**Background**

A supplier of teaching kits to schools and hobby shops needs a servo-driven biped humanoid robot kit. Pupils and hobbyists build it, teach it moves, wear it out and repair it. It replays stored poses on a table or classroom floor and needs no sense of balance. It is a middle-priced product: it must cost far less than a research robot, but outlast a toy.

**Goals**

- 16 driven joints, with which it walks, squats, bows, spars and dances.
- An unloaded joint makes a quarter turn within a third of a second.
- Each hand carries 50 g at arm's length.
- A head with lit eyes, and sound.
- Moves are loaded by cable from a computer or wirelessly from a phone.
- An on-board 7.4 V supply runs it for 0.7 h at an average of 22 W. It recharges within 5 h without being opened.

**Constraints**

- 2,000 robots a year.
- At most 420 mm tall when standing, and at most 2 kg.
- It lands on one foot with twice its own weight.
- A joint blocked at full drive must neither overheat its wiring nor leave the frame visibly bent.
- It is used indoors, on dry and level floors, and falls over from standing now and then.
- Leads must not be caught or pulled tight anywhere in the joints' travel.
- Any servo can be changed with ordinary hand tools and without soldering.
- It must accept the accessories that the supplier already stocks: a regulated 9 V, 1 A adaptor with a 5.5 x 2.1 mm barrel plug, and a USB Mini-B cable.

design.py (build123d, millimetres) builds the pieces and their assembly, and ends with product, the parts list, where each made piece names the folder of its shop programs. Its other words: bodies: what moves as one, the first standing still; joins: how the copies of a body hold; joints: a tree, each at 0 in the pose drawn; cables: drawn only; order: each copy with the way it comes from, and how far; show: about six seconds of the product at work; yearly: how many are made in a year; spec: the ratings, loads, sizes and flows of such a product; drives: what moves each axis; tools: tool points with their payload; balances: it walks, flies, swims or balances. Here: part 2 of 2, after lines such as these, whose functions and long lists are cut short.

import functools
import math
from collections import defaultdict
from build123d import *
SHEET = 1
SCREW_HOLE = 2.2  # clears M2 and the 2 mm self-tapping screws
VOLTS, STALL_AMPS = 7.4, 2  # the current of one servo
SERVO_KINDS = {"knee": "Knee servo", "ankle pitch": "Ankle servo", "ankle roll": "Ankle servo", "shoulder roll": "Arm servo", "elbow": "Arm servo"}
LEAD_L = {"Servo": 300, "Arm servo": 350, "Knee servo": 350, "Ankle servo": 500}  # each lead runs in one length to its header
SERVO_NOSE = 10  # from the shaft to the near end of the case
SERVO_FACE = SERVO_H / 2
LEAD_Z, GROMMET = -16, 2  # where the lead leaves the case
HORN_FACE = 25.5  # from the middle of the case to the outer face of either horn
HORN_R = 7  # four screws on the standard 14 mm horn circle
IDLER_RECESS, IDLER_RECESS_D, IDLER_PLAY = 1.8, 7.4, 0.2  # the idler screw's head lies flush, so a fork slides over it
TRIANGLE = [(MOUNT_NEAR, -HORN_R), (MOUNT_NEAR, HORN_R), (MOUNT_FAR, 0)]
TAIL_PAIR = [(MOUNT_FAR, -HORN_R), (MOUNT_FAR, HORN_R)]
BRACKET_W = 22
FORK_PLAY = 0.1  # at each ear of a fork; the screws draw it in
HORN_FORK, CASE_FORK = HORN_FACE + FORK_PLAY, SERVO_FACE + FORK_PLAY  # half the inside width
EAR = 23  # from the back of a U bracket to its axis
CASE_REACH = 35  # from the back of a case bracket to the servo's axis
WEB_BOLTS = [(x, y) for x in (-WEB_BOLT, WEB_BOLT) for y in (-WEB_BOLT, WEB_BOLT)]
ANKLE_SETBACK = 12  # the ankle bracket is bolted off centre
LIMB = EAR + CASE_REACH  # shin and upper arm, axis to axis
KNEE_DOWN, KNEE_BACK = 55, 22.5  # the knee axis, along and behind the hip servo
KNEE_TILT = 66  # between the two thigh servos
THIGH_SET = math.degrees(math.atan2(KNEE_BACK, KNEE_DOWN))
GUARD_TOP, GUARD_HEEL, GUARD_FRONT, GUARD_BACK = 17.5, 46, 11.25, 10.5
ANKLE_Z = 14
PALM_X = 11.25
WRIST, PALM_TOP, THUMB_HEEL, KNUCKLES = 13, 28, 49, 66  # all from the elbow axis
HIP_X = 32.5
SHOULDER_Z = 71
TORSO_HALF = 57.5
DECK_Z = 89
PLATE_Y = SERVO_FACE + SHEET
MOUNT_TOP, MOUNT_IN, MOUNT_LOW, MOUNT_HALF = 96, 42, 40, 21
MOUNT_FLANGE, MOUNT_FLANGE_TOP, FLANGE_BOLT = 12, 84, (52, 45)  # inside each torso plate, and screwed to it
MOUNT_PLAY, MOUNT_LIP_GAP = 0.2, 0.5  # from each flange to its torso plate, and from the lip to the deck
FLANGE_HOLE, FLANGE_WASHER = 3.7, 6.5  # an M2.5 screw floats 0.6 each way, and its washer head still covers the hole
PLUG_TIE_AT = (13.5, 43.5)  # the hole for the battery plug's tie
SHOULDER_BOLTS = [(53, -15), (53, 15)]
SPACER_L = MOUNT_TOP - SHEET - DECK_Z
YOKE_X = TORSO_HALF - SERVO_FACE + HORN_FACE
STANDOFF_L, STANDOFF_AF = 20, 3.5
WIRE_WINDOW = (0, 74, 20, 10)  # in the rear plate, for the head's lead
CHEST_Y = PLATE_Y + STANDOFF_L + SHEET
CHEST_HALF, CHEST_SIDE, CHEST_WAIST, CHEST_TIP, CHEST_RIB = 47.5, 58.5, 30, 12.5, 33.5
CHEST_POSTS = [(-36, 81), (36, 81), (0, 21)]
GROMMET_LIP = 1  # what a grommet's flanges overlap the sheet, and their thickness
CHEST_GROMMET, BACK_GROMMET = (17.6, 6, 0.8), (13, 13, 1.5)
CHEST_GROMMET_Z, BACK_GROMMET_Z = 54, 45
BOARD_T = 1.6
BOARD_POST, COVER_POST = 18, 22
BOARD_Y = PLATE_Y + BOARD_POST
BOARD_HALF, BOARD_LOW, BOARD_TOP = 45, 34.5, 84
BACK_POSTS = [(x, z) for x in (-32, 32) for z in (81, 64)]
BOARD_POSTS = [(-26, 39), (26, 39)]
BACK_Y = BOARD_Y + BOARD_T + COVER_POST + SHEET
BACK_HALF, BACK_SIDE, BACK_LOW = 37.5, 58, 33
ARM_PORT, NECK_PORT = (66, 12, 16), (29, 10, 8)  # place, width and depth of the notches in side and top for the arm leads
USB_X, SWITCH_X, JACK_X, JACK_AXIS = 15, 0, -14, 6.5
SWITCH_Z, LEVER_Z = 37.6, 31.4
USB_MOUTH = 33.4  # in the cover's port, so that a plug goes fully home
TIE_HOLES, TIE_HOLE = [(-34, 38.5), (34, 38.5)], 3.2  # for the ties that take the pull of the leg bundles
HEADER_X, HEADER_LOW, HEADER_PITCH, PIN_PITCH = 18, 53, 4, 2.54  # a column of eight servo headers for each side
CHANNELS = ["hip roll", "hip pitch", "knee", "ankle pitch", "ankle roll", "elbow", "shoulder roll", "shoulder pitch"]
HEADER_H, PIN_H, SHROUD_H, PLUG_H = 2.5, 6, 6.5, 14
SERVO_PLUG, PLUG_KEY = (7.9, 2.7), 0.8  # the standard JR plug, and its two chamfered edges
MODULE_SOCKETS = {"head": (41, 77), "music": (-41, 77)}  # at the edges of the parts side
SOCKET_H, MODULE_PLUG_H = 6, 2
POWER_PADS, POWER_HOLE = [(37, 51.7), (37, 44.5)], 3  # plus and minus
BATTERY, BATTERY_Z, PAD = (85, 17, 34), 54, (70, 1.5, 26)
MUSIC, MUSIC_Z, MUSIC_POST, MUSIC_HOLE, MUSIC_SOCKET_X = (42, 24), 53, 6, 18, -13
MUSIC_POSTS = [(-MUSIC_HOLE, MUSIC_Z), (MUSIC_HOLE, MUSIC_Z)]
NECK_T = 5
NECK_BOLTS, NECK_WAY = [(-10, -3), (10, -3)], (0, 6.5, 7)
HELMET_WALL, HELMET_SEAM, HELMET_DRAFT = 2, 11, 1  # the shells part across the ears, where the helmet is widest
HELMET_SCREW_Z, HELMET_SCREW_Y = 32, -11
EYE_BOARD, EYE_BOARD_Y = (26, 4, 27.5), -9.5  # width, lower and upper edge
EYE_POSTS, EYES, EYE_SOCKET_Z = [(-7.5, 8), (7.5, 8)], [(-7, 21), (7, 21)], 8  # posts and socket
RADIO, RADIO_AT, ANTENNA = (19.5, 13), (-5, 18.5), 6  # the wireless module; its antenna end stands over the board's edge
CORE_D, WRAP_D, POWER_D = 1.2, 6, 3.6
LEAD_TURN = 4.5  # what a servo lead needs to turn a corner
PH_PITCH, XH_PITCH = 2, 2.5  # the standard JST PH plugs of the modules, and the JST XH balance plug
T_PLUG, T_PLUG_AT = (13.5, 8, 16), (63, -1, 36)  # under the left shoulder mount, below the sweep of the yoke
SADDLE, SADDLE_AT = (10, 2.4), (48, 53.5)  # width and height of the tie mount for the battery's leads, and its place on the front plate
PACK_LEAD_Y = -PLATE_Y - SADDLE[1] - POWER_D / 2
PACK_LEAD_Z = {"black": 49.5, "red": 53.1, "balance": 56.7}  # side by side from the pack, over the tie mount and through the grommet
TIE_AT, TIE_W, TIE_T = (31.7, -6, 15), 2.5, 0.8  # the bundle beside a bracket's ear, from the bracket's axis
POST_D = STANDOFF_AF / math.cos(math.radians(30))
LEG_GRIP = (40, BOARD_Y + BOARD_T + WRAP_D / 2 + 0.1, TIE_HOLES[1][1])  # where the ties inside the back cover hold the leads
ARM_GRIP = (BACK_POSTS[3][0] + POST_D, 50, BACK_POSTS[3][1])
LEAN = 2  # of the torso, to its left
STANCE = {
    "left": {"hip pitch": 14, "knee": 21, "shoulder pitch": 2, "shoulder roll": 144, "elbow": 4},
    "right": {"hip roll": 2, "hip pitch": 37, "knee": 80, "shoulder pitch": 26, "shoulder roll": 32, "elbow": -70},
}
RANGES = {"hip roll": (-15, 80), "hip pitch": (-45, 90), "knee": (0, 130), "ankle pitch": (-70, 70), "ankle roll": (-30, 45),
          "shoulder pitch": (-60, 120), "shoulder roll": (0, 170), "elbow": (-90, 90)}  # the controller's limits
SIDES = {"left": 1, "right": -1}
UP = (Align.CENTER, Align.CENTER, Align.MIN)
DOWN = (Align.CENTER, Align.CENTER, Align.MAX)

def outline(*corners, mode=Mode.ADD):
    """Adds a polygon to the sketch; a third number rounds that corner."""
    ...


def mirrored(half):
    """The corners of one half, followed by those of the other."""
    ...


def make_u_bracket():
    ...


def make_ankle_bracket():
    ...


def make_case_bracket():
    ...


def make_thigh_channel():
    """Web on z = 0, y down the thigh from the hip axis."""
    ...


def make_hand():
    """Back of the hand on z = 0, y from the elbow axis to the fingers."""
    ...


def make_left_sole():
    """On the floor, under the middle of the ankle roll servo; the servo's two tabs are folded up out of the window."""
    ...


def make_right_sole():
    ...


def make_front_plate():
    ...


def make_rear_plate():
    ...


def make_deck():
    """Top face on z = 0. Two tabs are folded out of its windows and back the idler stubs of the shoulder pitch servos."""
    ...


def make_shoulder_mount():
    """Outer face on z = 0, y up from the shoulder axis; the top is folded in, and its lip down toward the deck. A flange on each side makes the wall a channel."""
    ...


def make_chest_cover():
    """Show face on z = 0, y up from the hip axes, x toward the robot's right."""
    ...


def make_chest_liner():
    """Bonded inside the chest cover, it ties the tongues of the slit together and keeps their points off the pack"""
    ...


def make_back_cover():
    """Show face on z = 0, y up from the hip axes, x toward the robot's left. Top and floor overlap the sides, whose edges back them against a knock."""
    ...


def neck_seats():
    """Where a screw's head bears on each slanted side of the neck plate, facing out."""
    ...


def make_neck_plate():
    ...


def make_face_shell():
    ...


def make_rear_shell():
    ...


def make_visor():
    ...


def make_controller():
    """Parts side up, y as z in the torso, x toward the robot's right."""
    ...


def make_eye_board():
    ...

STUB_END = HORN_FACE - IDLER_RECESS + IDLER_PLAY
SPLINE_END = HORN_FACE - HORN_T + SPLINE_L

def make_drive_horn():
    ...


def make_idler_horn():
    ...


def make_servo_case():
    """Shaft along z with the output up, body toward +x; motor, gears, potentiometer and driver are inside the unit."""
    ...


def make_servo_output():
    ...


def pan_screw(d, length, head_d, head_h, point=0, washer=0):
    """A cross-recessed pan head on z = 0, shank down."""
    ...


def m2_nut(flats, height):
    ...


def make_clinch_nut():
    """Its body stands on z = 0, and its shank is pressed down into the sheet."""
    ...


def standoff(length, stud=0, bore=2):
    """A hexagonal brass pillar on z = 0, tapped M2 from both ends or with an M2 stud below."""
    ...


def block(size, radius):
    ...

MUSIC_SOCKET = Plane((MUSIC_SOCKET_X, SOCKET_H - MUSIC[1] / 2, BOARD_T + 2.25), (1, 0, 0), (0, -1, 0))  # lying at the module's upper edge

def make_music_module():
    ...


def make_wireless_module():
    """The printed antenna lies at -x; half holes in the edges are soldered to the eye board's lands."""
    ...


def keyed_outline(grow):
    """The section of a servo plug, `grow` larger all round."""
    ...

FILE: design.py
def make_servo_header():
    """Three pins in a shroud that takes the plug one way round only."""
    with BuildPart() as header:
        Box(SERVO_PLUG[0] + 1.2, SERVO_PLUG[1] + 1.2, HEADER_H + SHROUD_H, align=UP)
        with BuildSketch(Plane.XY.offset(HEADER_H)):
            keyed_outline(0.1)
        extrude(amount=SHROUD_H, mode=Mode.SUBTRACT)
        chamfer(header.faces().sort_by(Axis.Z)[-1].inner_wires()[0].edges(), 0.3)
        with GridLocations(PIN_PITCH, 1, 3, 1):
            Box(0.64, 0.64, HEADER_H + PIN_H, align=UP)
    return header.part


def make_servo_plug():
    with BuildPart() as plug:
        with BuildSketch():
            keyed_outline(0)
        extrude(amount=PLUG_H)
        with GridLocations(PIN_PITCH, 1, 3, 1):
            Box(0.62, 0.62, PIN_H, align=UP, mode=Mode.SUBTRACT)  # sprung contacts, on the standard 0.64 pins
            with Locations((0, 0, PIN_H)):
                Box(1.6, 1.6, PLUG_H, align=UP, mode=Mode.SUBTRACT)  # each core runs down to its contact
    return plug.part


@functools.cache
def make_module_socket():
    """JST PH, four ways."""
    with BuildPart() as socket:
        Box(9.9, 4.5, SOCKET_H, align=UP)
        with Locations((0, 0, 1.5)):
            Box(8.8, 3.4, SOCKET_H, align=UP, mode=Mode.SUBTRACT)
            Box(3, 3, SOCKET_H, align=(Align.CENTER, Align.MIN, Align.MIN), mode=Mode.SUBTRACT)
    return socket.part


def make_module_plug():
    with BuildPart() as plug:
        Box(9.8, 4.5, MODULE_PLUG_H, align=UP)
        Box(8.82, 3.4, SOCKET_H - 1.5, align=DOWN)
        Box(2.8, 2.2, SOCKET_H - 1.5, align=(Align.CENTER, Align.MIN, Align.MAX))  # key
    return plug.part


MOUTH_FIRST = (Align.CENTER, Align.MIN, Align.MIN)


def make_usb_socket():
    """USB Mini-B, its mouth on y = 0."""
    with BuildPart() as socket:
        Box(7.7, 9.2, 4, align=MOUTH_FIRST)
        with BuildSketch(Plane.XZ):
            outline(*mirrored([(2.9, 0.45), (3.45, 2), (3.45, 3.55)]))
            with Locations((0, 2.3)):
                Rectangle(5, 1, mode=Mode.SUBTRACT)
        extrude(amount=-6, mode=Mode.SUBTRACT)
    return socket.part


def make_charging_socket():
    """For the standard 5.5 x 2.1 barrel plug, its mouth on y = 0."""
    with BuildPart() as socket:
        Box(9, 14.4, 11, align=MOUTH_FIRST)
        with BuildSketch(Plane.XZ):
            with Locations((0, JACK_AXIS)):
                Circle(3.15)
                Circle(1, mode=Mode.SUBTRACT)
        extrude(amount=-9.5, mode=Mode.SUBTRACT)
    return socket.part


def make_power_switch():
    with BuildPart() as switch:
        Box(8.6, 4.4, 4.7, align=UP)
        with Locations((1, 0, 2.4)):
            Box(2, SWITCH_Z - LEVER_Z, 2, align=(Align.CENTER, Align.MAX, Align.CENTER))  # lever, switched on
    return switch.part


def make_battery_plug():
    """A pair of T plugs, the leads leaving its ends along z; the two halves part by hand and are drawn as one"""
    with BuildPart() as plug:
        Box(*T_PLUG, align=UP)
        fillet(plug.edges().filter_by(Axis.Z), 1)
        with BuildSketch(*[Plane.XY.offset(z) for z in (3.7, 7.7, 11.7)]):
            Rectangle(T_PLUG[0] + 1, T_PLUG[1] + 1)
            RectangleRounded(T_PLUG[0] - 0.8, T_PLUG[1] - 0.8, 0.6, mode=Mode.SUBTRACT)
        extrude(amount=0.6, mode=Mode.SUBTRACT)
    return plug.part


def make_balance_plug():
    """JST XH, three ways."""
    with BuildPart() as plug:
        Box(9.8, 4, 7.5, align=UP)
        with Locations((0, -2, 2.5)):
            with GridLocations(XH_PITCH, 1, 3, 1):
                Box(1.2, 1.6, 4, align=UP, mode=Mode.SUBTRACT)
    return plug.part


def grommet(length, width, wall):
    """Round or oval, for a notch of that length and width in a sheet that lies about z = 0. A slit lets the leads in and closes again, and isn't drawn"""
    def ring(grow):
        if length > width:
            SlotOverall(length + 2 * grow, width + 2 * grow)
        else:
            Circle(width / 2 + grow)

    with BuildPart() as rubber:
        with BuildSketch(Plane.XY.offset(SHEET / 2), Plane.XY.offset(-SHEET / 2 - GROMMET_LIP)):
            ring(GROMMET_LIP)
        extrude(amount=GROMMET_LIP)
        with BuildSketch():
            ring(0)
        extrude(amount=SHEET / 2, both=True)
        with BuildSketch():
            ring(-wall)
        extrude(amount=SHEET / 2 + GROMMET_LIP, both=True, mode=Mode.SUBTRACT)
        fillet(rubber.edges().group_by(Axis.Z)[0] + rubber.edges().group_by(Axis.Z)[-1], 0.6)
    return rubber.part


SADDLE_SLOT = 1.6  # from the tie mount's back to the roof of its slot


def make_tie_mount():
    """Its sticky back on z = 0; the tie passes under its bridge along x."""
    with BuildPart() as mount:
        with BuildSketch():
            RectangleRounded(SADDLE[0], SADDLE[0], 1)
        extrude(amount=SADDLE[1])
        with Locations((0, 0, SADDLE_SLOT)):
            Box(SADDLE[0], TIE_W + 0.3, TIE_T + 0.1, align=DOWN, mode=Mode.SUBTRACT)
    return mount.part


def tie_band(loop):
    """A cable tie drawn tight round the wire `loop`, with its head on the +x side."""
    with BuildPart() as tie:
        with BuildSketch():
            add(Face(loop.offset_2d(TIE_T)))
            add(Face(loop), mode=Mode.SUBTRACT)
        extrude(amount=TIE_W / 2, both=True)
        far = max((edge @ 0.5 for edge in loop.edges()), key=lambda spot: spot.X)
        with Locations((far.X + 1.7, far.Y, 0)):
            Box(3, 4, 4)  # head
    return tie.part


def make_cable_tie():
    """Round a bracket's ear and the bundle beside it."""
    x, y, r, ear = *TIE_AT[:2], WRAP_D / 2 + 0.1, BRACKET_W / 2
    return tie_band(Wire.make_polygon([(HORN_FORK, -ear), (HORN_FORK + SHEET, -ear), (x + r, y - r - 1), (x + r, y + r), (HORN_FORK + SHEET, ear), (HORN_FORK, ear)]))


def make_wrap_tie():
    """Keeps an arm's spiral wrap from unwinding; drawn tight, it squeezes the wrap by 0.2 all round."""
    with BuildSketch() as loop:
        RegularPolygon(WRAP_D / 2 - 0.2, 8, major_radius=False, rotation=22.5)
    return tie_band(loop.wire())


TIE_SEAT = math.sqrt(TIE_HOLE ** 2 - TIE_W ** 2) / 2  # from the middle of a hole to where a tie bears in it


def make_board_tie():
    """Through a hole in the controller, round its edge and over a leg bundle, which lies on the origin"""
    r = WRAP_D / 2 + 0.1
    hole, edge = TIE_HOLES[1][0] + TIE_SEAT - LEG_GRIP[0], BOARD_HALF - LEG_GRIP[0]
    return tie_band(Wire.make_polygon([(hole, -r), (hole, -r - BOARD_T), (edge, -r - BOARD_T), (edge, -r), (r, 1.3), (1.3, r), (-1.3, r), (-r, 1.3)]))


def make_plug_tie():
    """Through the shoulder mount and round the pigtail's half of the battery plug, which lies on the origin; x points to the torso"""
    x, y, wall, hole = T_PLUG[0] / 2, T_PLUG[1] / 2, T_PLUG_AT[0] - TORSO_HALF, PLUG_TIE_AT[1] - TIE_SEAT - T_PLUG_AT[2]
    return tie_band(Wire.make_polygon([(-x, -y), (x, -y), (x, y), (wall, hole), (wall - SHEET, hole), (-x, y)]))


def make_pack_tie():
    """Through the tie mount, whose back lies on the origin, and round the battery's three leads; x points away from the front plate"""
    half, r, top = SADDLE[0] / 2, POWER_D / 2, SADDLE[1] + POWER_D
    black, red = (PACK_LEAD_Z[lead] - SADDLE_AT[1] for lead in ("black", "red"))
    return tie_band(Wire.make_polygon([(SADDLE_SLOT, -half), (SADDLE[1] + 1, black - r), (top - 1, black - r), (top, black - 0.8), (top, red + 1), (top - 1.2, half), (SADDLE_SLOT, half)]))


def make_post_tie():
    """Round a cover standoff, on the origin, and the three leads of an arm"""
    with BuildSketch() as loop:
        with Locations((POST_D / 2, 0)):
            SlotCenterToCenter(POST_D, POST_D)
    return tie_band(loop.wire())


# ================================================================ skeleton
FRAMES, JOINTS = {}, []


def leg_length(pose):
    """From the hip roll axis to the ankle roll axis, seen from the front."""
    thigh, shin = math.radians(pose["hip pitch"]), math.radians(pose["hip pitch"] - pose["knee"])
    return 4 * EAR + math.hypot(KNEE_DOWN, KNEE_BACK) * math.cos(thigh) + LIMB * math.cos(shin)


def stand():
    """Sets the left hip's roll and all ankle angles so that both soles lie on the floor; gives the height of the hips."""
    left, right, drop = STANCE["left"], STANCE["right"], HIP_X * math.sin(math.radians(LEAN))
    height = leg_length(right) * math.cos(math.radians(right["hip roll"] + LEAN)) - drop
    left["hip roll"] = math.degrees(math.acos((height - drop) / leg_length(left))) + LEAN
    for side, s in SIDES.items():
        pose = STANCE[side]
        pose["ankle pitch"], pose["ankle roll"] = pose["knee"] - pose["hip pitch"], pose["hip roll"] - s * LEAN
    return height + ANKLE_Z


def point(body, at):
    return [round(v, 3) for v in (FRAMES[body] * Pos(*at)).position]


def heading(frame, way):
    return [round(v, 6) for v in ((frame * Pos(*way)).position - frame.position).normalized()]


def hinge(side, name, on, moves, at, axis, offset=0):
    on, moves, angle = on if on == "torso" else f"{side} {on}", f"{side} {moves}", STANCE[side][name]
    FRAMES[moves] = FRAMES[on] * Pos(*at) * Location((0, 0, 0), axis, angle + offset)
    JOINTS.append({"name": f"{side} {name}", "type": "hinge", "on": on, "moves": moves, "at": point(on, at), "axis": heading(FRAMES[on], axis),
                   "range": [round(end - angle, 1) for end in RANGES[name]]})


FRAMES["torso"] = Pos(0, 0, stand()) * Rot(0, LEAN, 0)
for side, s in SIDES.items():
    hinge(side, "hip roll", "torso", "hip", (s * HIP_X, 0, 0), (0, -s, 0))
    hinge(side, "hip pitch", "hip", "thigh", (0, 0, -2 * EAR), (-1, 0, 0), THIGH_SET)
    hinge(side, "knee", "thigh", "shin", (0, KNEE_BACK, -KNEE_DOWN), (1, 0, 0), THIGH_SET)
    hinge(side, "ankle pitch", "shin", "ankle", (0, 0, -LIMB), (-1, 0, 0))
    hinge(side, "ankle roll", "ankle", "foot", (0, ANKLE_SETBACK, -2 * EAR), (0, s, 0))
    hinge(side, "shoulder pitch", "torso", "yoke", (s * YOKE_X, 0, SHOULDER_Z), (-1, 0, 0))
    hinge(side, "shoulder roll", "yoke", "upper arm", (s * EAR, 0, 0), (0, -s, 0))
    hinge(side, "elbow", "upper arm", "forearm", (0, 0, -LIMB), (0, -s, 0))

# ================================================================ places of the copies, in the order of assembly
PLACES, BODIES, JOINS, DRIVES, SERVOS = defaultdict(list), {body: [] for body in FRAMES}, [], [], {}
X, Y, Z = Vector(1, 0, 0), Vector(0, 1, 0), Vector(0, 0, 1)
FLIP = Rot(180, 0, 0)


def seat(origin, z_dir, x_dir):
    return Location(Plane(origin, x_dir, z_dir))


def put(piece, body, *places, way=(0, 0, 1), travel=15):
    """Places copies on a body, and gives the step that brings them in from `way` of their own axes."""
    names = []
    for at in places:
        PLACES[piece].append(FRAMES[body] * at)
        names.append(f"{piece}-{len(PLACES[piece])}")
    BODIES[body] += names
    return {"put": names, "from": heading(PLACES[piece][-1], way), "travel": travel}


def group(name, steps, body, way, travel=70):
    """Builds the steps aside, then brings them in from `way` of the body's axes."""
    return [{"group": name, "steps": steps}, {"put": [f"@{name}"], "from": heading(FRAMES[body], way), "travel": travel}]


def servo(side, joint, body, turns, at, horn, way=(-1, 0, 0), travel=60):
    """A servo with its case on one body and its output, turned like the horn, on another."""
    kind = SERVO_KINDS.get(joint, "Servo")
    step = put(f"{kind} case", body, at, way=way, travel=travel)
    step["put"] += put(f"{kind} output", turns, horn)["put"]
    DRIVES.append({"joint": f"{side} {joint}", "by": list(step["put"]), "rated": 0.56, "peak": 1.67, "speed": 375, "brake": False})
    SERVOS[f"{side} {joint}"] = (body, at)
    return step


def case_screws(body, at, spots, faces=(1, -1), play=FORK_PLAY):
    return [put("Tapping screw", body, *[at * Pos(a, b, f * (PLATE_Y + play)) * Rot(90 - 90 * f, 0, 0) for a, b in spots]) for f in faces]


def horns(side, joint, body, at):
    """Both horns; the idler is held captive by its screw before a fork goes over it."""
    case_body, case = SERVOS[f"{side} {joint}"]
    return [put("Drive horn", body, at * Pos(0, 0, HORN_FACE)), put("Idler horn", body, at * FLIP * Pos(0, 0, HORN_FACE)),
            put("Idler screw", case_body, case * FLIP * Pos(0, 0, STUB_END))]


def horn_screws(body, at, faces=(Rot(0, 0, 0), FLIP), inside=HORN_FORK):
    """Four screws through the bracket into each horn, and the drive horn's centre screw."""
    steps = [put("Tapping screw", body, *[at * face * Rot(0, 0, 90 * k) * Pos(HORN_R, 0, inside + SHEET) for k in range(4)]) for face in faces]
    return [*steps, put("Horn screw", body, at * Pos(0, 0, HORN_FACE))]


def bolted_pair(body, first, piece, second):
    """A U bracket and another bracket, back to back, with four bolts."""
    bolts = [first * Pos(x, y, SHEET) for x, y in WEB_BOLTS]
    return [put("U bracket", body, first), put(piece, body, second), put("Screw M2x5", body, *bolts),
            put("Nut M2", body, *[at * Pos(0, 0, -2 * SHEET) * FLIP for at in bolts], travel=8)]


def leg(side, s):
    hip, thigh, shin, ankle, foot = (f"{side} {link}" for link in ("hip", "thigh", "shin", "ankle", "foot"))
    web, tilt, out = (0, 0, -EAR), math.radians(KNEE_TILT), X * s
    hip_case, ankle_case, foot_case = seat((0, 0, 0), out, -Z), seat((0, 0, -LIMB), out, Z), seat((0, 0, 0), -Y, out)
    knee_case = seat((0, KNEE_BACK, -KNEE_DOWN), out, (0, -math.sin(tilt), math.cos(tilt)))
    hip_horn, pitch_horn, roll_horn = seat((0, 0, -2 * EAR), out, Z), seat((0, 0, 0), out, Z), seat((0, ANKLE_SETBACK, -2 * EAR), -Y, Z)
    thigh_steps = [put("Thigh channel", thigh, seat((0, -GUARD_FRONT, 0), Y, X)),
                   servo(side, "hip pitch", thigh, hip, hip_case, hip_horn), *case_screws(thigh, hip_case, TAIL_PAIR),
                   servo(side, "knee", thigh, shin, knee_case, pitch_horn), *case_screws(thigh, knee_case, TAIL_PAIR),
                   *horns(side, "hip pitch", hip, hip_horn), *horns(side, "knee", shin, pitch_horn)]
    shin_steps = [*bolted_pair(shin, seat(web, Z, X), "Case bracket", seat(web, -Z, X)),
                  servo(side, "ankle pitch", shin, ankle, ankle_case, pitch_horn), *case_screws(shin, ankle_case, TRIANGLE),
                  *horns(side, "ankle pitch", ankle, pitch_horn)]
    foot_steps = [put(f"{side.title()} sole", foot, Pos(0, 0, -ANKLE_Z)),
                  servo(side, "ankle roll", foot, ankle, foot_case, roll_horn, way=(0, s, 0)),
                  *case_screws(foot, foot_case, [(a, s * b) for a, b in TRIANGLE[::2]]), *horns(side, "ankle roll", ankle, roll_horn)]
    return [*bolted_pair(hip, seat(web, -Z, X), "U bracket", seat(web, Z, Y)),
            *group(thigh, thigh_steps, hip, -Z), *horn_screws(hip, hip_horn),
            *group(shin, shin_steps, shin, -Z), *horn_screws(shin, pitch_horn),
            *group(ankle, bolted_pair(ankle, seat(web, Z, X), "Ankle bracket", seat((0, ANKLE_SETBACK, -EAR), -Z, Y)), ankle, -Z),
            *horn_screws(ankle, pitch_horn),
            *group(foot, foot_steps, ankle, -Z), *horn_screws(ankle, roll_horn)]


def arm(side, s):
    yoke, upper, forearm = (f"{side} {link}" for link in ("yoke", "upper arm", "forearm"))
    web, case, out = (0, 0, -CASE_REACH), seat((0, 0, 0), -Y, -Z), X * s
    roll_horn, elbow_horn = seat((s * EAR, 0, 0), -Y, out), seat((0, 0, -LIMB), -Y, Z)
    hand_steps = [put("Hand", forearm, seat((s * PALM_X, 0, 0), -out, Y * s)),
                  servo(side, "elbow", forearm, upper, case, elbow_horn), *case_screws(forearm, case, TRIANGLE), *horns(side, "elbow", upper, elbow_horn)]
    arm_steps = [*bolted_pair(upper, seat(web, -Z, Y), "Case bracket", seat(web, Z, Y)),
                 servo(side, "shoulder roll", upper, yoke, case, roll_horn), *case_screws(upper, case, TRIANGLE), *horns(side, "shoulder roll", yoke, roll_horn),
                 *group(forearm, hand_steps, upper, -Z), *horn_screws(upper, elbow_horn)]
    return [put("U bracket", yoke, seat((0, 0, 0), out, Y), travel=40), *horn_screws(yoke, yoke_horn(s), [Rot(0, 0, 0)], HORN_FACE),
            *group(f"{side} arm", arm_steps, yoke, out), *horn_screws(yoke, roll_horn)]


def yoke_horn(s):
    return seat((-s * HORN_FACE, 0, 0), X * s, Y + Z)


def shoulder(side, s):
    """The shoulder pitch servo in its mount, slid in from the side until its stub lies in the deck's tab. The top bolts place it; the flange screws then clamp it where it lies."""
    case = seat((s * (YOKE_X - HORN_FACE), 0, SHOULDER_Z), X * s, -Z)
    bolts = [Pos(s * x, y, DECK_Z) for x, y in SHOULDER_BOLTS]
    flange_bolts = [on_plate(way, [(s * FLANGE_BOLT[0], FLANGE_BOLT[1])], PLATE_Y)[0] for way in (-1, 1)]
    mount = put("Shoulder mount", "torso", seat((s * (TORSO_HALF + SHEET), 0, SHOULDER_Z), X * -s, Y * -s))
    nuts = [put("Clinch nut", "torso", at * Pos(0, 0, -2 * SHEET - MOUNT_PLAY) * FLIP, travel=8) for at in flange_bolts]
    steps = [mount, *[joined(nut, mount["put"], "press") for nut in nuts],
             servo(side, "shoulder pitch", "torso", f"{side} yoke", case, yoke_horn(s), way=(0, 0, -1)), *case_screws("torso", case, TRIANGLE, [1], 0),
             put("Drive horn", f"{side} yoke", yoke_horn(s) * Pos(0, 0, HORN_FACE))]
    spacers = [put("Spacer", "torso", at, way=(0, y, 0)) for at, (_, y) in zip(bolts, SHOULDER_BOLTS)]
    return [*group(f"{side} shoulder", steps, "torso", X * s), *spacers,
            put("Screw M2x12", "torso", *[at * Pos(0, 0, -2 * SHEET) * FLIP for at in bolts]),
            put("Nut M2", "torso", *[at * Pos(0, 0, MOUNT_TOP - DECK_Z) for at in bolts]), *[put("Flange screw", "torso", at) for at in flange_bolts]]


def by_path(step, *moves):
    """A step on the torso that takes several straight moves, from its place outward."""
    return {"put": step["put"], "path": [[v * move.length for v in heading(FRAMES["torso"], move)] for move in moves]}


def on_plate(way, spots, y):
    """Places before (way -1) or behind (way 1) the torso, facing away from it."""
    return [seat((x, way * y, z), Y * way, X) for x, z in spots]


def pillars(way, spots, piece):
    return [put(piece, "torso", *on_plate(way, spots, PLATE_Y), travel=25), put("Screw M2x4", "torso", *[at * FLIP for at in on_plate(way, spots, SERVO_FACE)])]


HELMET = Pos(0, HELMET_SEAM, DECK_Z + NECK_T) * Rot(HELMET_DRAFT, 0, 0) * Pos(0, -HELMET_SEAM, 0)  # tipped until its drafted floor lies flat
CONTROLLER = seat((0, BOARD_Y, 0), Y, -X)
EYE_SEAT = HELMET * seat((0, EYE_BOARD_Y, 0), -Y, X)
WIRELESS, EYE_SOCKET = (HELMET * seat((x, EYE_BOARD_Y, z), Y, X) for x, z in (RADIO_AT, (0, EYE_SOCKET_Z)))
MUSIC_SEAT = seat((0, PLATE_Y + MUSIC_POST, MUSIC_Z), Y, X)


def head():
    floor = DECK_Z + NECK_T + HELMET_WALL
    eyes = [put("Eye board", "torso", EYE_SEAT), joined(put("Wireless module", "torso", WIRELESS), "Eye board-1", "solder"),
            joined(put("Module socket", "torso", EYE_SOCKET), "Eye board-1", "solder"),
            joined(put("Module plug", "torso", EYE_SOCKET * Pos(0, 0, SOCKET_H)), "Module socket-1", "press")]
    face = [put("Face shell", "torso", HELMET), joined(put("Visor", "torso", HELMET, way=Y, travel=50), "Face shell-1", "glue"), *group("eye board", eyes, "torso", Y),
            put("Helmet screw", "torso", *[HELMET * seat((x, EYE_BOARD_Y, z), Y, X) for x, z in EYE_POSTS], travel=30)]
    return [put("Deck", "torso", Pos(0, 0, DECK_Z) * Rot(0, 180, 0)), put("Neck plate", "torso", Pos(0, 0, DECK_Z)),
            *[put("Tapping screw", "torso", Pos(0, 0, DECK_Z) * Location(at)) for at in neck_seats()], *group("face", face, "torso", Z),
            put("Square nut", "torso", *[Pos(x, y, floor) for x, y in NECK_BOLTS], way=Y, travel=20),
            put("Screw M2x10", "torso", *[Pos(x, y, DECK_Z - SHEET) * FLIP for x, y in NECK_BOLTS]),
            put("Rear shell", "torso", HELMET, way=Y, travel=50),
            put("Helmet screw", "torso", HELMET * seat((0, HELMET_SCREW_Y + 1.5, HELMET_SCREW_Z), Y, X), travel=55)]


def torso():
    steps = [put("Front plate", "torso", seat((0, -PLATE_Y, 0), Y, -X)), *pillars(-1, CHEST_POSTS, "Chest standoff")]
    rear = [put("Rear plate", "torso", seat((0, PLATE_Y, 0), -Y, X)), *pillars(1, BACK_POSTS + BOARD_POSTS, "Board standoff"), *pillars(1, MUSIC_POSTS, "Short standoff")]
    cases = {side: seat((s * HIP_X, 0, 0), -Y, Z) for side, s in SIDES.items()}
    for side, case in cases.items():
        steps += [servo(side, "hip roll", "torso", f"{side} hip", case, seat((0, 0, 0), -Y, Z), way=(0, 0, -1)), *case_screws("torso", case, TRIANGLE, [1], 0)]
    steps += group("rear plate", rear, "torso", Y)
    for side, case in cases.items():
        steps += case_screws("torso", case, TRIANGLE, [-1], 0)
    steps += group("head", head(), "torso", Z)
    for side, s in SIDES.items():
        steps += shoulder(side, s)
    return steps


def joined(step, other, how):
    """Joins the copies of a step to one other copy, or to one each."""
    JOINS.extend([name, other if isinstance(other, str) else other[k], how] for k, name in enumerate(step["put"]))
    return step


def on_board(x, z, above=0):
    """A place on the controller's parts side."""
    return CONTROLLER * Pos(-x, z, BOARD_T + above)


def header_at(side, joint):
    return SIDES[side] * HEADER_X, HEADER_LOW + CHANNELS.index(joint) * HEADER_PITCH


def controller():
    """The board comes with its sockets and its pigtail soldered on; all plugs go in from the open back once it is screwed down."""
    headers = [on_board(*header_at(side, joint)) * Rot(0, 0, 90 - 90 * s) for side, s in SIDES.items() for joint in CHANNELS]
    sockets = [on_board(*at) * Rot(0, 0, 90) for at in MODULE_SOCKETS.values()]
    header_steps, socket_step = [put("Servo header", "torso", at) for at in headers], put("Module socket", "torso", *sockets)
    parts = [*header_steps, socket_step, put("USB socket", "torso", on_board(USB_X, USB_MOUTH)),
             put("Power switch", "torso", on_board(SWITCH_X, SWITCH_Z)), put("Charging socket", "torso", on_board(JACK_X, BOARD_LOW))]
    steps = [put("Controller", "torso", CONTROLLER), *[joined(step, "Controller-1", "solder") for step in parts]]
    return [*group("controller", steps, "torso", Y), put("Screw M2x5", "torso", *on_plate(1, BOARD_POSTS, BOARD_Y + BOARD_T)),
            put("Cover standoff", "torso", *on_plate(1, BACK_POSTS, BOARD_Y + BOARD_T)),
            joined(put("Module plug", "torso", *[at * Pos(0, 0, SOCKET_H) for at in sockets]), socket_step["put"], "press"),
            joined(put("Servo plug", "torso", *[at * Pos(0, 0, HEADER_H) for at in headers]), [step["put"][0] for step in header_steps], "press")]


BATTERY_Y = -PLATE_Y - PAD[1] - BATTERY[1] / 2
CHEST_EYE = (CHEST_SIDE - SHEET / 2, -PLATE_Y - GROMMET_LIP - CHEST_GROMMET[1] / 2, CHEST_GROMMET_Z)  # the middle of each grommet
BACK_EYE = (BACK_SIDE - SHEET / 2, PLATE_Y + GROMMET_LIP + BACK_GROMMET[1] / 2, BACK_GROMMET_Z)
BATTERY_PLUG = seat(T_PLUG_AT, Y, -X)
BALANCE_PLUG = seat((58, -36, 91), (2, 1, 4), (2, 0, -1))
MUSIC_PLUG = MUSIC_SEAT * Location(MUSIC_SOCKET) * Pos(0, 0, SOCKET_H)


def tied(piece, body, at, to):
    return {"put": joined(put(piece, body, at), to, "tie")["put"], "in_place": "tied"}


def u_bracket_of(body):
    return next(name for name in BODIES[body] if name.startswith("U bracket"))

def electrics():
    ties = []
    for side, s in SIDES.items():
        for body, z in ((f"{side} hip", TIE_AT[2] - 2 * EAR), (f"{side} shin", -TIE_AT[2])):
            ties.append(tied("Cable tie", body, Pos(0, 0, z) * Rot(0, 90 - 90 * s, 0), u_bracket_of(body)))
        ties.append(tied("Board tie", "torso", seat((s * LEG_GRIP[0], *LEG_GRIP[1:]), Z * s, X * s), "Controller-1"))
        x, z = s * BACK_POSTS[3][0], ARM_GRIP[2]
        ties.append(tied("Post tie", "torso", seat((x, ARM_GRIP[1], z), Y, X * s), f"Cover standoff-{BACK_POSTS.index((x, z)) + 1}"))
    return [put("Music module", "torso", MUSIC_SEAT, travel=30), put("Screw M2x4", "torso", *on_plate(1, MUSIC_POSTS, PLATE_Y + MUSIC_POST + BOARD_T)),
            joined(put("Module plug", "torso", MUSIC_PLUG, travel=8), "Music module-1", "press"), *controller(), *ties,
            joined(put("Battery pad", "torso", Pos(0, -PLATE_Y - PAD[1] / 2, BATTERY_Z), way=-Y, travel=30), "Front plate-1", "glue"),
            # The pack is held by hook and loop and peels off; only the pad's two backs are stuck on
            joined(put("Battery", "torso", Pos(0, BATTERY_Y, BATTERY_Z), way=-Y, travel=30), "Battery pad-1", "glue"),
            joined(put("Tie mount", "torso", seat((SADDLE_AT[0], -PLATE_Y, SADDLE_AT[1]), -Y, Z)), "Front plate-1", "glue"),
            tied("Pack tie", "torso", seat((SADDLE_AT[0], -PLATE_Y, SADDLE_AT[1]), -X, -Y), "Tie mount-1")]


def covers():
    # The back cover hooks over the switch's lever and the USB socket: it is let down 2.6 to 4, at most until it rests on the controller, and then drawn off.
    dip = (BACK_LOW + SHEET - LEVER_Z + DECK_Z - SHEET - BOARD_TOP) / 2
    # Each grommet slides into its cover's notch, and the torso plate then shuts it in.
    lined = [put("Chest cover", "torso", seat((0, -CHEST_Y, 0), Y, -X)),
             joined(put("Chest liner", "torso", seat((0, SHEET - CHEST_Y, BATTERY_Z), Y, -X), travel=30), "Chest cover-1", "glue"),
             put("Chest grommet", "torso", seat(CHEST_EYE, X, Z), way=-Y)]
    guarded = [put("Back cover", "torso", seat((0, BACK_Y, 0), -Y, X)), put("Back grommet", "torso", seat(BACK_EYE, X, Z), way=Y, travel=20)]
    chest = [*group("chest", lined, "torso", -Y, 40), put("Screw M2x4", "torso", *on_plate(-1, CHEST_POSTS, CHEST_Y))]
    back = [{"group": "back", "steps": guarded}, by_path({"put": ["@back"]}, -Z * dip, Y * 60), put("Screw M2x4", "torso", *on_plate(1, BACK_POSTS, BACK_Y))]
    plug = put("Battery plug", "torso", BATTERY_PLUG, way=-X)
    tie = tied("Plug tie", "torso", BATTERY_PLUG * Pos(0, 0, PLUG_TIE_AT[0] - T_PLUG_AT[1]), "Shoulder mount-1")
    return [*chest, *back, plug, joined(tie, plug["put"], "tie"), put("Balance plug", "torso", BALANCE_PLUG)]


ORDER = torso()
for side, s in SIDES.items():
    hip_horn = seat((0, 0, 0), -Y, Z)
    ORDER += [*horns(side, "hip roll", f"{side} hip", hip_horn), *group(f"{side} leg", leg(side, s), f"{side} hip", -Z), *horn_screws(f"{side} hip", hip_horn)]
for side, s in SIDES.items():
    ORDER += arm(side, s)
ORDER += electrics() + covers()

# ================================================================ harness
CABLES = []


def along(points, first=None, last=None):
    """Gives each (body, place) of a route its place and direction in the product; `first` and `last` are directions on the end bodies."""
    spots = [Vector(point(body, at)) for body, at in points]
    legs = [(b - a).normalized() for a, b in zip(spots, spots[1:])]
    ways = [legs[0], *[(a + b).normalized() for a, b in zip(legs, legs[1:])], legs[-1]]
    for k, way in ((0, first), (-1, last)):
        if way is not None:
            ways[k] = Vector(heading(FRAMES[points[k][0]], way))
    return [(body, spot, way) for (body, _), spot, way in zip(points, spots, ways)]


def cable(route, d, finish):
    CABLES.append({"d": d, "finish": finish, "through": [[body, [round(v, 2) for v in spot], [round(v, 3) for v in way]] for body, spot, way in route]})


def ribbon(route, across, colours=("white", "red", "black"), d=CORE_D, end=None, settled=3, fanned=(), ways=PIN_PITCH):
    """Cores side by side, from the direction `across` of the first body; if the last body has one, `end`, they twist evenly into it before the last `settled` points.
    At the points `fanned` they lie at the pitch of their plug's `ways`."""
    side, sides = Vector(heading(FRAMES[route[0][0]], across)), []
    for _, _, way in route:
        side = (side - way * side.dot(way)).normalized()
        sides.append(side)
    if end:
        goal = Vector(heading(FRAMES[route[-1][0]], end))
        twist = math.degrees(math.atan2(side.cross(goal).dot(way), side.dot(goal)))
        sides = [side.rotate(Axis((0, 0, 0), route[k][2]), twist * min(1, k / (len(route) - settled))) for k, side in enumerate(sides)]
    pitches = [d] * len(route)
    for k in fanned:
        pitches[k] = ways
    for k, colour in enumerate(colours):
        shift = k - (len(colours) - 1) / 2
        cable([(body, spot + side * pitch * shift, way) for (body, spot, way), side, pitch in zip(route, sides, pitches)], d, f"{colour} plastic")


def on_side(side, *points):
    """Points given for the left side, as link, x, y, z."""
    return [(link if link == "torso" else f"{side} {link}", (SIDES[side] * x, y, z)) for link, x, y, z in points]


def on_torso(*places):
    return [("torso", at) for at in places]


def to_header(side, joint):
    """Inside the back cover: a leg's lead comes up from the arch, an arm's round the board's edge and through its tie, and each drops into its plug."""
    z = header_at(side, joint)[1]
    if CHANNELS.index(joint) < CHANNELS.index("elbow"):
        way = [(37.5, 48, 46), (30, 57, 43), (22, OVER_PLUGS - 1.2, 44)]
    else:
        layer = ARM_GRIP[2] + CORE_D * (CHANNELS.index(joint) - CHANNELS.index("shoulder roll"))
        way = [(43, 45, layer), (ARM_GRIP[0] + 1, ARM_GRIP[1] - 2, layer), (ARM_GRIP[0] - 0.5, ARM_GRIP[1] + 2, layer), (33, 58, layer - 4.5), (24, OVER_PLUGS - 1, layer - 6)]
    over_others = [(HEADER_X, OVER_PLUGS - 0.5, way[-1][2] + 6)] if z > way[-1][2] + 14 else []
    into_plug = [(HEADER_X, OVER_PLUGS, z - LEAD_DROP), (HEADER_X, PLUG_TOP, z), (HEADER_X, PLUG_TOP - PLUG_H + PIN_H, z)]
    return on_side(side, *[("torso", *at) for at in (*way, *over_others, *into_plug)])


def servo_lead(side, joint, loose, wrapped=(), beyond=(), over_nose=True):
    """From the servo's grommet by its own `loose` points into the wrap, and from there to its plug."""
    body, case = SERVOS[f"{side} {joint}"]
    grommet = case * Pos(-SERVO_NOSE - GROMMET, 0, LEAD_Z)
    turn = [(body, (grommet * Pos(-LEAD_TURN, 0, LEAD_TURN)).position)] if over_nose else []
    start = [(body, grommet.position), *turn, *on_side(side, *loose)]
    inside = [(link, (FRAMES[link].inverse() * Pos(spot)).position) for link, spot, _ in wrapped]
    in_cover = to_header(side, joint)
    route = along([*start, *inside, *on_side(side, *beyond), *in_cover], heading(case, -X), -Y)
    route[len(start):len(start) + len(wrapped)] = wrapped
    for k, way in ((-3, Z), (-2, -Y)):
        route[k] = (*route[k][:2], Vector(heading(FRAMES["torso"], way)))
    if over_nose:
        route[1] = (*route[1][:2], Vector(heading(FRAMES[body] * case, Z)))
    ribbon(route, heading(case, Y), end=X * SIDES[side], settled=len(in_cover) + 1, fanned=(-2, -1))


PLUG_TOP, LEAD_DROP = BOARD_Y + BOARD_T + HEADER_H + PLUG_H, 3 * CORE_D
OVER_PLUGS = PLUG_TOP + LEAD_DROP
ANKLE_LOOP = {"left": [("foot", 2, 38, 4), ("ankle", 28, 49, -38), ("ankle", 35, 39, -17), ("ankle", 31, 17, 2), ("shin", 32, 6, -35)],
              "right": [("foot", 2, 38, 4), ("ankle", 24, 42, -37), ("ankle", 33, 24, -20), ("ankle", 34, 0, -5), ("shin", 33, -11, -42)]}
THIGH_RUN = {"left": [("thigh", 31, -9, -54), ("thigh", 32, -7, -25)], "right": [("thigh", 32, 8, -57), ("thigh", 31, -16, -25)]}
HIP_RUN = [("hip", 30, 9, -22), ("hip", 11, 36, -13), ("torso", 39, 45, 8), ("torso", *LEG_GRIP)]  # behind the rear ear, outside the sweep of the hip's bracket
# An arm's wrap is a free loop of 130 to 140 behind the shoulder; the arm's farthest pose takes 115 of it.
ARM_START = ("upper arm", 20, 31, -41)
ARM_LOOP = {"left": [("torso", 56, 44, 129), ("torso", 44, 28, 114), ("torso", 65, 31, 81), ("torso", 55, 33, 63)],
            "right": [("upper arm", 13, 77, -26), ("yoke", 19, 77, 0), ("torso", 64, 39, 63), ("torso", 56, 32, ARM_PORT[0])]}
ARM_WAYS = {"left": ((4, 5, 0), (-3, 0, -4)), "right": ((0, 3, 1), (3, -2, 0))}  # how each wrap leaves its arm, and how it passes the back cover's port
BOARD_EDGE = {"left": [("torso", 49.5, 39, 59)], "right": [("torso", 49.5, 33, 66), ("torso", 48.5, 41, 65)]}

for side in SIDES:
    ties = [("shin", *TIE_AT[:2], -TIE_AT[2]), ("hip", *TIE_AT[:2], TIE_AT[2] - 2 * EAR)]
    wrap = along(on_side(side, *ANKLE_LOOP[side], ties[0], *THIGH_RUN[side], ties[1], *HIP_RUN), last=Z)
    cable(wrap, WRAP_D, "black rubber")
    servo_lead(side, "ankle roll", [("foot", -20, 23, 0), ("foot", -16, 35, 2)], wrap, over_nose=False)
    servo_lead(side, "ankle pitch", [("shin", 0, 11, -68), ("shin", 9, 16, -51), ("shin", 24, 15, -45)], wrap[4:])
    servo_lead(side, "knee", [("shin", 5, -9, -16), ("shin", 25, -18, -10)], wrap[6:])
    servo_lead(side, "hip pitch", [("hip", 4, 15, -31), ("hip", 19, 20, -26)], wrap[-3:])
    # The hip roll lead hugs its servo, inside the bracket's sweep, and leaves by the rear plate's waist.
    servo_lead(side, "hip roll", [("torso", 41, 0, -13), ("torso", 48, 5, 2), ("torso", 49, 19, 13), ("torso", 44, 35, 19), ("torso", 40, 43, 28)], wrap[-1:])

    wrap = along(on_side(side, ARM_START, *ARM_LOOP[side]), *ARM_WAYS[side])
    cable(wrap, WRAP_D, "black rubber")
    servo_lead(side, "elbow", [("upper arm", 5, 0, -39), ("upper arm", 15, 5, -44)], wrap, BOARD_EDGE[side])
    servo_lead(side, "shoulder roll", [("upper arm", 10, 2, 12), ("upper arm", 14.5, 7, -6), ("upper arm", 16, 16, -33)], wrap, BOARD_EDGE[side])
    servo_lead(side, "shoulder pitch", [("torso", 25, -3, 90), ("torso", 29, 4, 95), ("torso", 28, 17, 95), ("torso", NECK_PORT[0], 25.5, 88.5), ("torso", 38, 27, 83),
                                        ("torso", 47, 31, 73), ("torso", 49.5, 39, 68)], over_nose=False)
    body, spot, way = wrap[-3]
    ORDER.append({"put": put("Wrap tie", body, FRAMES[body].inverse() * Location(Plane(spot, z_dir=way)))["put"], "in_place": "tied"})


def module_lead(plug, way, socket):
    """Four cores from a module's plug, under the controller and round its edge to a socket on the parts side, whose way 1 lies lowest.
    Each core has the same way in both plugs."""
    x, z = MODULE_SOCKETS[socket]
    s, top = math.copysign(1, x), BOARD_Y + BOARD_T + SOCKET_H + MODULE_PLUG_H
    round_edge = [(s * 36, 33, z - 3), (s * 48, 39, z), (s * 48, top - 1, z), (s * 44.5, top + 3.5, z), (x, top, z)]
    route = along(on_torso((plug * Pos(0, 0, MODULE_PLUG_H)).position, *way, *round_edge), heading(plug, Z), -Y)
    ribbon(route, X, ("red", "black", "white", "yellow"), 1, end=Z, fanned=(0, -1), ways=PH_PITCH)


module_lead(EYE_SOCKET * Pos(0, 0, SOCKET_H), [(*NECK_WAY[:2], 94), (0, 8, 87), (1, 17, 76), (13, 29, WIRE_WINDOW[1])], "head")
module_lead(MUSIC_PLUG, [(-19, 31.5, 74)], "music")

# The battery's leads are tied to the front plate, leave the chest by its grommet and pass below the sweep of the left yoke and inside that of the
# hanging arm, where the plug is tied; the pigtail enters the back cover by a grommet too
POWER_LEADS = {"red": ([(67, -23.5, 49.5), (68.5, -15.5, 39)], [(62.5, 26.5, 43.5), (45, 28, 52), (39.5, 32, 52.5)]),
               "black": ([(66, -25.5, 45.5), (67.5, -22.5, 36.5), (64.5, -16, 32)], [(61.5, 27, 39.5), (57.5, 31, 43.5), (42.5, 31, 46)])}


def from_pack(lead, way, last):
    """Straight from the pack's end through the grommet, and on by `way`."""
    start, eye = ((x, PACK_LEAD_Y, PACK_LEAD_Z[lead]) for x in (BATTERY[0] / 2, CHEST_SIDE))
    return along(on_torso(start, eye))[:1] + along(on_torso(eye, *way), X, last)


for (colour, (lead, pigtail)), pin, (x, z) in zip(POWER_LEADS.items(), (-3, 3), POWER_PADS):
    ends = [(BATTERY_PLUG * Pos(pin, 0, h)).position for h in (0, T_PLUG[2])]
    cable(from_pack(colour, [*lead, ends[0]], Y), POWER_D, f"{colour} silicone")
    cable(along(on_torso(ends[1], *pigtail, (x, BOARD_Y, z)), Y, Y), POWER_D, f"{colour} silicone")
BALANCE_LEAD = [(65, -30, 59), (68, -36, 72), (59, -38, 82), BALANCE_PLUG.position]
ribbon(from_pack("balance", BALANCE_LEAD, heading(BALANCE_PLUG, Z)), Z, ("black", "white", "red"), end=heading(BALANCE_PLUG, -X), settled=1, fanned=(-1,), ways=XH_PITCH)


def posed(seconds, **sides):
    return {"move": {f"{side} {name}": round(angle - STANCE[side][name], 1) for side, angles in sides.items() for name, angle in zip(RANGES, angles)}, "seconds": seconds}


READY, SQUAT, CHEER = (5, 20, 40, 20, 5, 20, 40, -30), (5, 55, 110, 55, 5, 100, 20, -30), (5, 10, 20, 10, 5, 0, 140, 50)
# A step: the torso leans 12 degrees over the carrying leg while the other still reaches the floor; only then is that foot lifted.
# It comes down with the shin 9 degrees forward, which has to be brought within 5 before release.
CARRY, REACH, STEP = (7, 35, 70, 35, -5, 50, 60, -40), (3, 9, 18, 9, 15, -20, 25, -20), (-3, 60, 100, 40, 9, -35, 25, -20)
SHOW = [{"light": True, "seconds": 0.2}, posed(0.8, left=READY, right=READY), posed(0.7, left=SQUAT, right=SQUAT), posed(0.6, left=READY, right=READY),
        posed(0.6, left=REACH, right=CARRY), posed(0.5, left=STEP), posed(0.5, left=REACH),
        posed(0.9, left=CARRY, right=REACH), posed(0.5, right=STEP), posed(0.5, right=REACH),
        posed(0.8, left=CHEER, right=CHEER), {"move": {joint["name"]: 0 for joint in JOINTS}, "seconds": 0.8}]

if __name__ == "__main__":
    def copies(piece, shape):
        return [at * shape for at in PLACES[piece]]

    servo_case, servo_output = make_servo_case(), make_servo_output()
    assembly = Compound(children=[
        *copies("Front plate", make_front_plate()),  # Front plate
        *copies("Rear plate", make_rear_plate()),  # Rear plate
        *copies("Deck", make_deck()),  # Deck
        *copies("Shoulder mount", make_shoulder_mount()),  # Shoulder mount
        *copies("Chest cover", make_chest_cover()),  # Chest cover
        *copies("Chest liner", make_chest_liner()),  # Chest liner
        *copies("Back cover", make_back_cover()),  # Back cover
        *copies("Neck plate", make_neck_plate()),  # Neck plate
        *copies("Face shell", make_face_shell()),  # Face shell
        *copies("Rear shell", make_rear_shell()),  # Rear shell
        *copies("Visor", make_visor()),  # Visor
        *copies("U bracket", make_u_bracket()),  # U bracket
        *copies("Ankle bracket", make_ankle_bracket()),  # Ankle bracket
        *copies("Case bracket", make_case_bracket()),  # Case bracket
        *copies("Thigh channel", make_thigh_channel()),  # Thigh channel
        *copies("Hand", make_hand()),  # Hand
        *copies("Left sole", make_left_sole()),  # Left sole
        *copies("Right sole", make_right_sole()),  # Right sole
        *copies("Drive horn", make_drive_horn()),  # Drive horn
        *copies("Idler horn", make_idler_horn()),  # Idler horn
        *copies("Controller", make_controller()),  # Controller
        *copies("Eye board", make_eye_board()),  # Eye board
        *copies("Servo case", servo_case),  # Servo case
        *copies("Servo output", servo_output),  # Servo output
        *copies("Knee servo case", servo_case),  # Knee servo case
        *copies("Knee servo output", servo_output),  # Knee servo output
        *copies("Ankle servo case", servo_case),  # Ankle servo case
        *copies("Ankle servo output", servo_output),  # Ankle servo output
        *copies("Arm servo case", servo_case),  # Arm servo case
        *copies("Arm servo output", servo_output),  # Arm servo output
        *copies("Battery", block(BATTERY, 3)),  # Battery
        *copies("Battery pad", block(PAD, 0.3)),  # Battery pad
        *copies("Music module", make_music_module()),  # Music module
        *copies("Wireless module", make_wireless_module()),  # Wireless module
        *copies("Servo header", make_servo_header()),  # Servo header
        *copies("Servo plug", make_servo_plug()),  # Servo plug
        *copies("Module socket", make_module_socket()),  # Module socket
        *copies("Module plug", make_module_plug()),  # Module plug
        *copies("USB socket", make_usb_socket()),  # USB socket
        *copies("Power switch", make_power_switch()),  # Power switch
        *copies("Charging socket", make_charging_socket()),  # Charging socket
        *copies("Battery plug", make_battery_plug()),  # Battery plug
        *copies("Balance plug", make_balance_plug()),  # Balance plug
        *copies("Cable tie", make_cable_tie()),  # Cable tie
        *copies("Board tie", make_board_tie()),  # Board tie
        *copies("Post tie", make_post_tie()),  # Post tie
        *copies("Wrap tie", make_wrap_tie()),  # Wrap tie
        *copies("Plug tie", make_plug_tie()),  # Plug tie
        *copies("Pack tie", make_pack_tie()),  # Pack tie
        *copies("Tie mount", make_tie_mount()),  # Tie mount
        *copies("Chest grommet", grommet(*CHEST_GROMMET)),  # Chest grommet
        *copies("Back grommet", grommet(*BACK_GROMMET)),  # Back grommet
        *copies("Chest standoff", standoff(STANDOFF_L)),  # Chest standoff
        *copies("Board standoff", standoff(BOARD_POST)),  # Board standoff
        *copies("Cover standoff", standoff(COVER_POST, stud=5)),  # Cover standoff
        *copies("Short standoff", standoff(MUSIC_POST)),  # Short standoff
        *copies("Spacer", standoff(SPACER_L, bore=SCREW_HOLE)),  # Spacer
        *copies("Tapping screw", pan_screw(2, 5, 3.8, 1.6, point=1.6)),  # Tapping screw
        *copies("Helmet screw", pan_screw(2, 8, 3.8, 1.6, point=1.6)),  # Helmet screw
        *copies("Horn screw", pan_screw(3, 6, 5.6, 2.4)),  # Horn screw
        *copies("Idler screw", pan_screw(3, 5, 5.2, IDLER_RECESS - IDLER_PLAY, point=1.2, washer=7)),  # Idler screw
        *copies("Screw M2x4", pan_screw(2, 4, 4, 1.6)),  # Screw M2x4
        *copies("Screw M2x5", pan_screw(2, 5, 4, 1.6)),  # Screw M2x5
        *copies("Screw M2x10", pan_screw(2, 10, 4, 1.6)),  # Screw M2x10
        *copies("Screw M2x12", pan_screw(2, 12, 4, 1.6)),  # Screw M2x12
        *copies("Nut M2", m2_nut(6, 1.6)),  # Nut M2
        *copies("Flange screw", pan_screw(2.5, 5, 5, 2.1, washer=FLANGE_WASHER)),  # Flange screw
        *copies("Clinch nut", make_clinch_nut()),  # Clinch nut
        *copies("Square nut", m2_nut(4, 1.2)),  # Square nut
    ])


def made(material, finish, *names):
    return {name: {"folder": name.lower().replace(" ", "_"), "material": material, "finish": finish} for name in names}


def thread(d, pitch, start, end, male=False):
    return {"male": male, "d": d, "pitch": pitch, "from": [0, 0, start], "to": [0, 0, end]}


def servo_unit(kind, model, degrees):
    bought = f"{model} digital dual-shaft servo, {degrees} degrees, 7.4 V, 17 kg cm, with {LEAD_L[kind]} mm lead"
    return {f"{kind} case": {"bought": bought, "finish": "black plastic", "material": "PA6-GF30", "grams": 55},
            f"{kind} output": {"bought": bought, "finish": "brass", "material": "brass C360", "grams": 3, "threads": [thread(3, 0.5, SPLINE_END, SPLINE_END - 7)]}}


def brass(bought, *threads):
    return {"bought": bought, "finish": "brass", "material": "brass C360", "threads": list(threads)}


product = {
    "name": "Biped robot, 16 servos",
    "yearly": 2000,
    "pieces": {
        **made("aluminium 5052-H32", "#1268b8 anodised aluminium", "Front plate", "Rear plate", "Deck", "Shoulder mount", "Chest cover", "Back cover",
               "U bracket", "Ankle bracket", "Case bracket", "Thigh channel", "Hand", "Left sole", "Right sole"),
        **made("ABS", "black plastic", "Neck plate"),
        **made("ABS", "#3c86d4 paint", "Face shell", "Rear shell"),
        **made("PC", "#1c1a5c plastic", "Visor"),
        **made("PC V0", "black plastic", "Chest liner"),
        **made("FR4", "blue", "Controller"),
        **made("FR4", "green", "Eye board"),
        **servo_unit("Servo", "LD-2015", 180),
        **servo_unit("Arm servo", "LD-2015", 180),
        **servo_unit("Ankle servo", "LD-2015", 180),
        **servo_unit("Knee servo", "LD-2701", 270),
        "Drive horn": {"bought": "round servo horn 20 mm, 25T spline, supplied with the servo", "finish": "black plastic", "material": "PA6-GF30", "grams": 1.2},
        "Idler horn": {"bought": "round idler horn 20 mm, supplied with the servo", "finish": "black plastic", "material": "acetal (POM)", "grams": 1.1},
        "Battery": {"bought": "lithium polymer battery pack 2S 7.4 V 2200 mAh 25C with 40 A protection board and thermistor", "finish": "#30343c plastic", "grams": 105},
        "Battery pad": {"bought": "self-adhesive hook-and-loop pad 70 x 26", "finish": "black fabric", "material": "fabric", "grams": 2},
        "Music module": {"bought": "serial MP3 module with speaker, 5 V 1 W", "finish": "green plastic", "grams": 11},
        "Wireless module": {"bought": "Bluetooth serial module, surface mount, 5 V 0.1 W", "finish": "blue plastic", "grams": 2},
        "Servo header": {"bought": "pin header 1 x 3, 2.54 mm, 3 A, keyed board connector", "finish": "black plastic", "grams": 0.4},
        "Servo plug": {"bought": "JR servo plug, 3 ways, 3 A", "finish": "black plastic", "grams": 0.4},
        "Module socket": {"bought": "JST PH socket, 4 ways", "finish": "white plastic", "grams": 0.3},
        "Module plug": {"bought": "JST PH plug, 4 ways", "finish": "white plastic", "grams": 0.3},
        "USB socket": {"bought": "USB Mini-B socket for a board", "finish": "nickel", "grams": 1},
        "Power switch": {"bought": "slide switch SPDT, angled, 12 V 0.1 A", "finish": "black plastic", "grams": 0.6},
        "Charging socket": {"bought": "barrel socket 5.5 x 2.1 for a board, 2.5 A", "finish": "black plastic", "grams": 1.5},
        "Battery plug": {"bought": "T plug pair on the battery's cable, 50 A", "finish": "black plastic", "grams": 5},
        "Balance plug": {"bought": "JST XH plug on the battery's balance cable, 3 ways", "finish": "white plastic", "grams": 0.4},
        **{name: {"bought": "cable tie 2.5 x 100", "finish": "white plastic", "material": "PA6", "grams": 0.2}
           for name in ("Cable tie", "Board tie", "Post tie", "Wrap tie", "Plug tie", "Pack tie")},
        "Tie mount": {"bought": "self-adhesive cable tie mount 10 x 10", "finish": "white plastic", "material": "PA6", "grams": 0.2},
        "Chest grommet": {"bought": "oval slit grommet 16 x 4.4 for 1 mm sheet", "finish": "black rubber", "material": "rubber EPDM", "grams": 0.3},
        "Back grommet": {"bought": "slit grommet, bore 10, for a 13 mm hole in 1 mm sheet", "finish": "black rubber", "material": "rubber EPDM", "grams": 0.3},
        "Chest standoff": brass(f"hexagon standoff M2 x {STANDOFF_L}, female", thread(2, 0.4, 0, 6), thread(2, 0.4, STANDOFF_L, STANDOFF_L - 6)),
        "Board standoff": brass(f"hexagon standoff M2 x {BOARD_POST}, female", thread(2, 0.4, 0, 6), thread(2, 0.4, BOARD_POST, BOARD_POST - 6)),
        "Cover standoff": brass(f"hexagon standoff M2 x {COVER_POST}, male and female", thread(2, 0.4, 0, -5, True), thread(2, 0.4, COVER_POST, COVER_POST - 6)),
        "Short standoff": brass(f"hexagon standoff M2 x {MUSIC_POST}, female", thread(2, 0.4, 0, MUSIC_POST)),
        "Spacer": brass(f"hexagon spacer 2.2 x {SPACER_L}"),
        "Tapping screw": {"bought": "TAPPING 2x5"},
        "Helmet screw": {"bought": "TAPPING 2x8"},
        "Horn screw": {"bought": "ISO7045 M3x6 with locking patch", "finish": "blackened steel"},
        "Idler screw": {"bought": "washer-head tapping screw 3 x 5", "finish": "zinc steel", "material": "steel", "threads": [thread(3, -1, 0, -5, True)]},
        **{f"Screw M2x{length}": {"bought": f"ISO7045 M2x{length} with locking patch"} for length in (4, 5, 10, 12)},
        "Nut M2": {"bought": "ISO4032 M2"},
        "Flange screw": {"bought": "washer-head machine screw M2.5 x 5 with locking patch", "finish": "zinc steel", "material": "steel", "threads": [thread(2.5, 0.45, 0, -5, True)]},
        "Clinch nut": {"bought": "CLINCH M2.5"},
        "Square nut": {"bought": "square nut M2, DIN 562", "finish": "zinc steel", "material": "steel", "threads": [thread(2, 0.4, 0, 1.2)]},
    },
    "bodies": BODIES,
    "joins": JOINS,
    "joints": JOINTS,
    "drives": DRIVES,
    "balances": True,
    "order": ORDER,
    "tools": [{"on": f"Hand-{k + 1}", "at": point(f"{side} forearm", (0, 0, -KNUCKLES - 10)), "payload_kg": 0.05} for k, side in enumerate(SIDES)],
    # Supply: the 2S pack, 7.4 V, 40 A by its protection board, which also reads its thermistor; then the 50 A T plug and 2.5 mm2 leads to
    #   the controller's pads J1, tied at the pack, tied at the plug, and in a grommet at each cover. Walking draws 2 to 5 A, and all sixteen
    #   servos stalled 32 A
    # Servo rails, 7.4 V, left and right, 16 A each at stall: a 20 A fuse (F1, F2) and a P-channel MOSFET that the slide switch turns on, so
    #   the switch cuts all drives. Keyed headers J101 to J108 (left) and J201 to J208 (right), in the order of CHANNELS, each behind a
    #   self-resetting fuse that holds 0.75 A and trips at 1.5. A servo takes 0.67 A at its lasting torque; stalled, it takes 1.6 A even from a
    #   low pack, so short peaks pass and a blocked joint is cut off within seconds. A three-core lead takes plus, ground and the pulse,
    #   through 1 kilohm, to each servo; its H-bridge and potentiometer are inside it. There are no brakes.
    # Charging, behind its own 1.1 A fuse F3: a regulated 9 V 1 A adaptor, and no higher one, in the barrel socket feeds U5, which gives 0.64 A,
    #   sheds 1.5 W at most into the ground planes, holds 8.4 V and ends the charge after about 4 hours. The lamp D3 beside the socket is lit
    #   while the robot is on and, switched off, until the charge has ended. The balance plug hangs outside for a balancer: black is
    #   minus, red plus, and white, in its middle way, the tap between the cells.
    #   Between the barrel socket and U5, the cut-off U7, an LTC4365 with two 40 V MOSFETs back to back, 0.06 ohm together, blocks a reversed
    #   voltage and any above 9.6 V.
    # 5 V, 0.2 A, from U3, behind F3 and the switch: J4 by four cores to the eye board and its wireless module, J5 by four cores to the music module.
    #   Both leads run way to way: 1 red, 5 V; 2 black, ground; 3 white, from the processor; 4 yellow, to it.
    # 3.3 V, 0.05 A, from U2: the processor and the motion memory; 0.15 A while the low-voltage buzzer sounds.
    # USB, J3: data only; the TVS array U6 behind the socket's pins clamps both lines.
    # No servo lead has a coupling. The longest routes are 450 at the ankles, 315 at knees and arms and 175 on the torso and hips. What a lead has
    #   to spare is folded under the controller and isn't drawn, and the leads that share a wrap are drawn on its centre line
    "cables": CABLES,
    "show": SHOW,
    "spec": {"grams": 1625, "volts": VOLTS, "watts": 22, "run_hours": 0.7,
             # Twice the robot's weight on one sole as it lands, and a stalled servo at the knee and at both axes of the shoulder
             "loads": [{"on": "Right sole-1", "newtons": 32, "way": [0, 0, 1], "at": point("right foot", (0, 0, -ANKLE_Z))},
                       *[{"joint": f"left {joint}", "newton_metres": 1.67} for joint in ("knee", "shoulder pitch", "shoulder roll")]]},
}
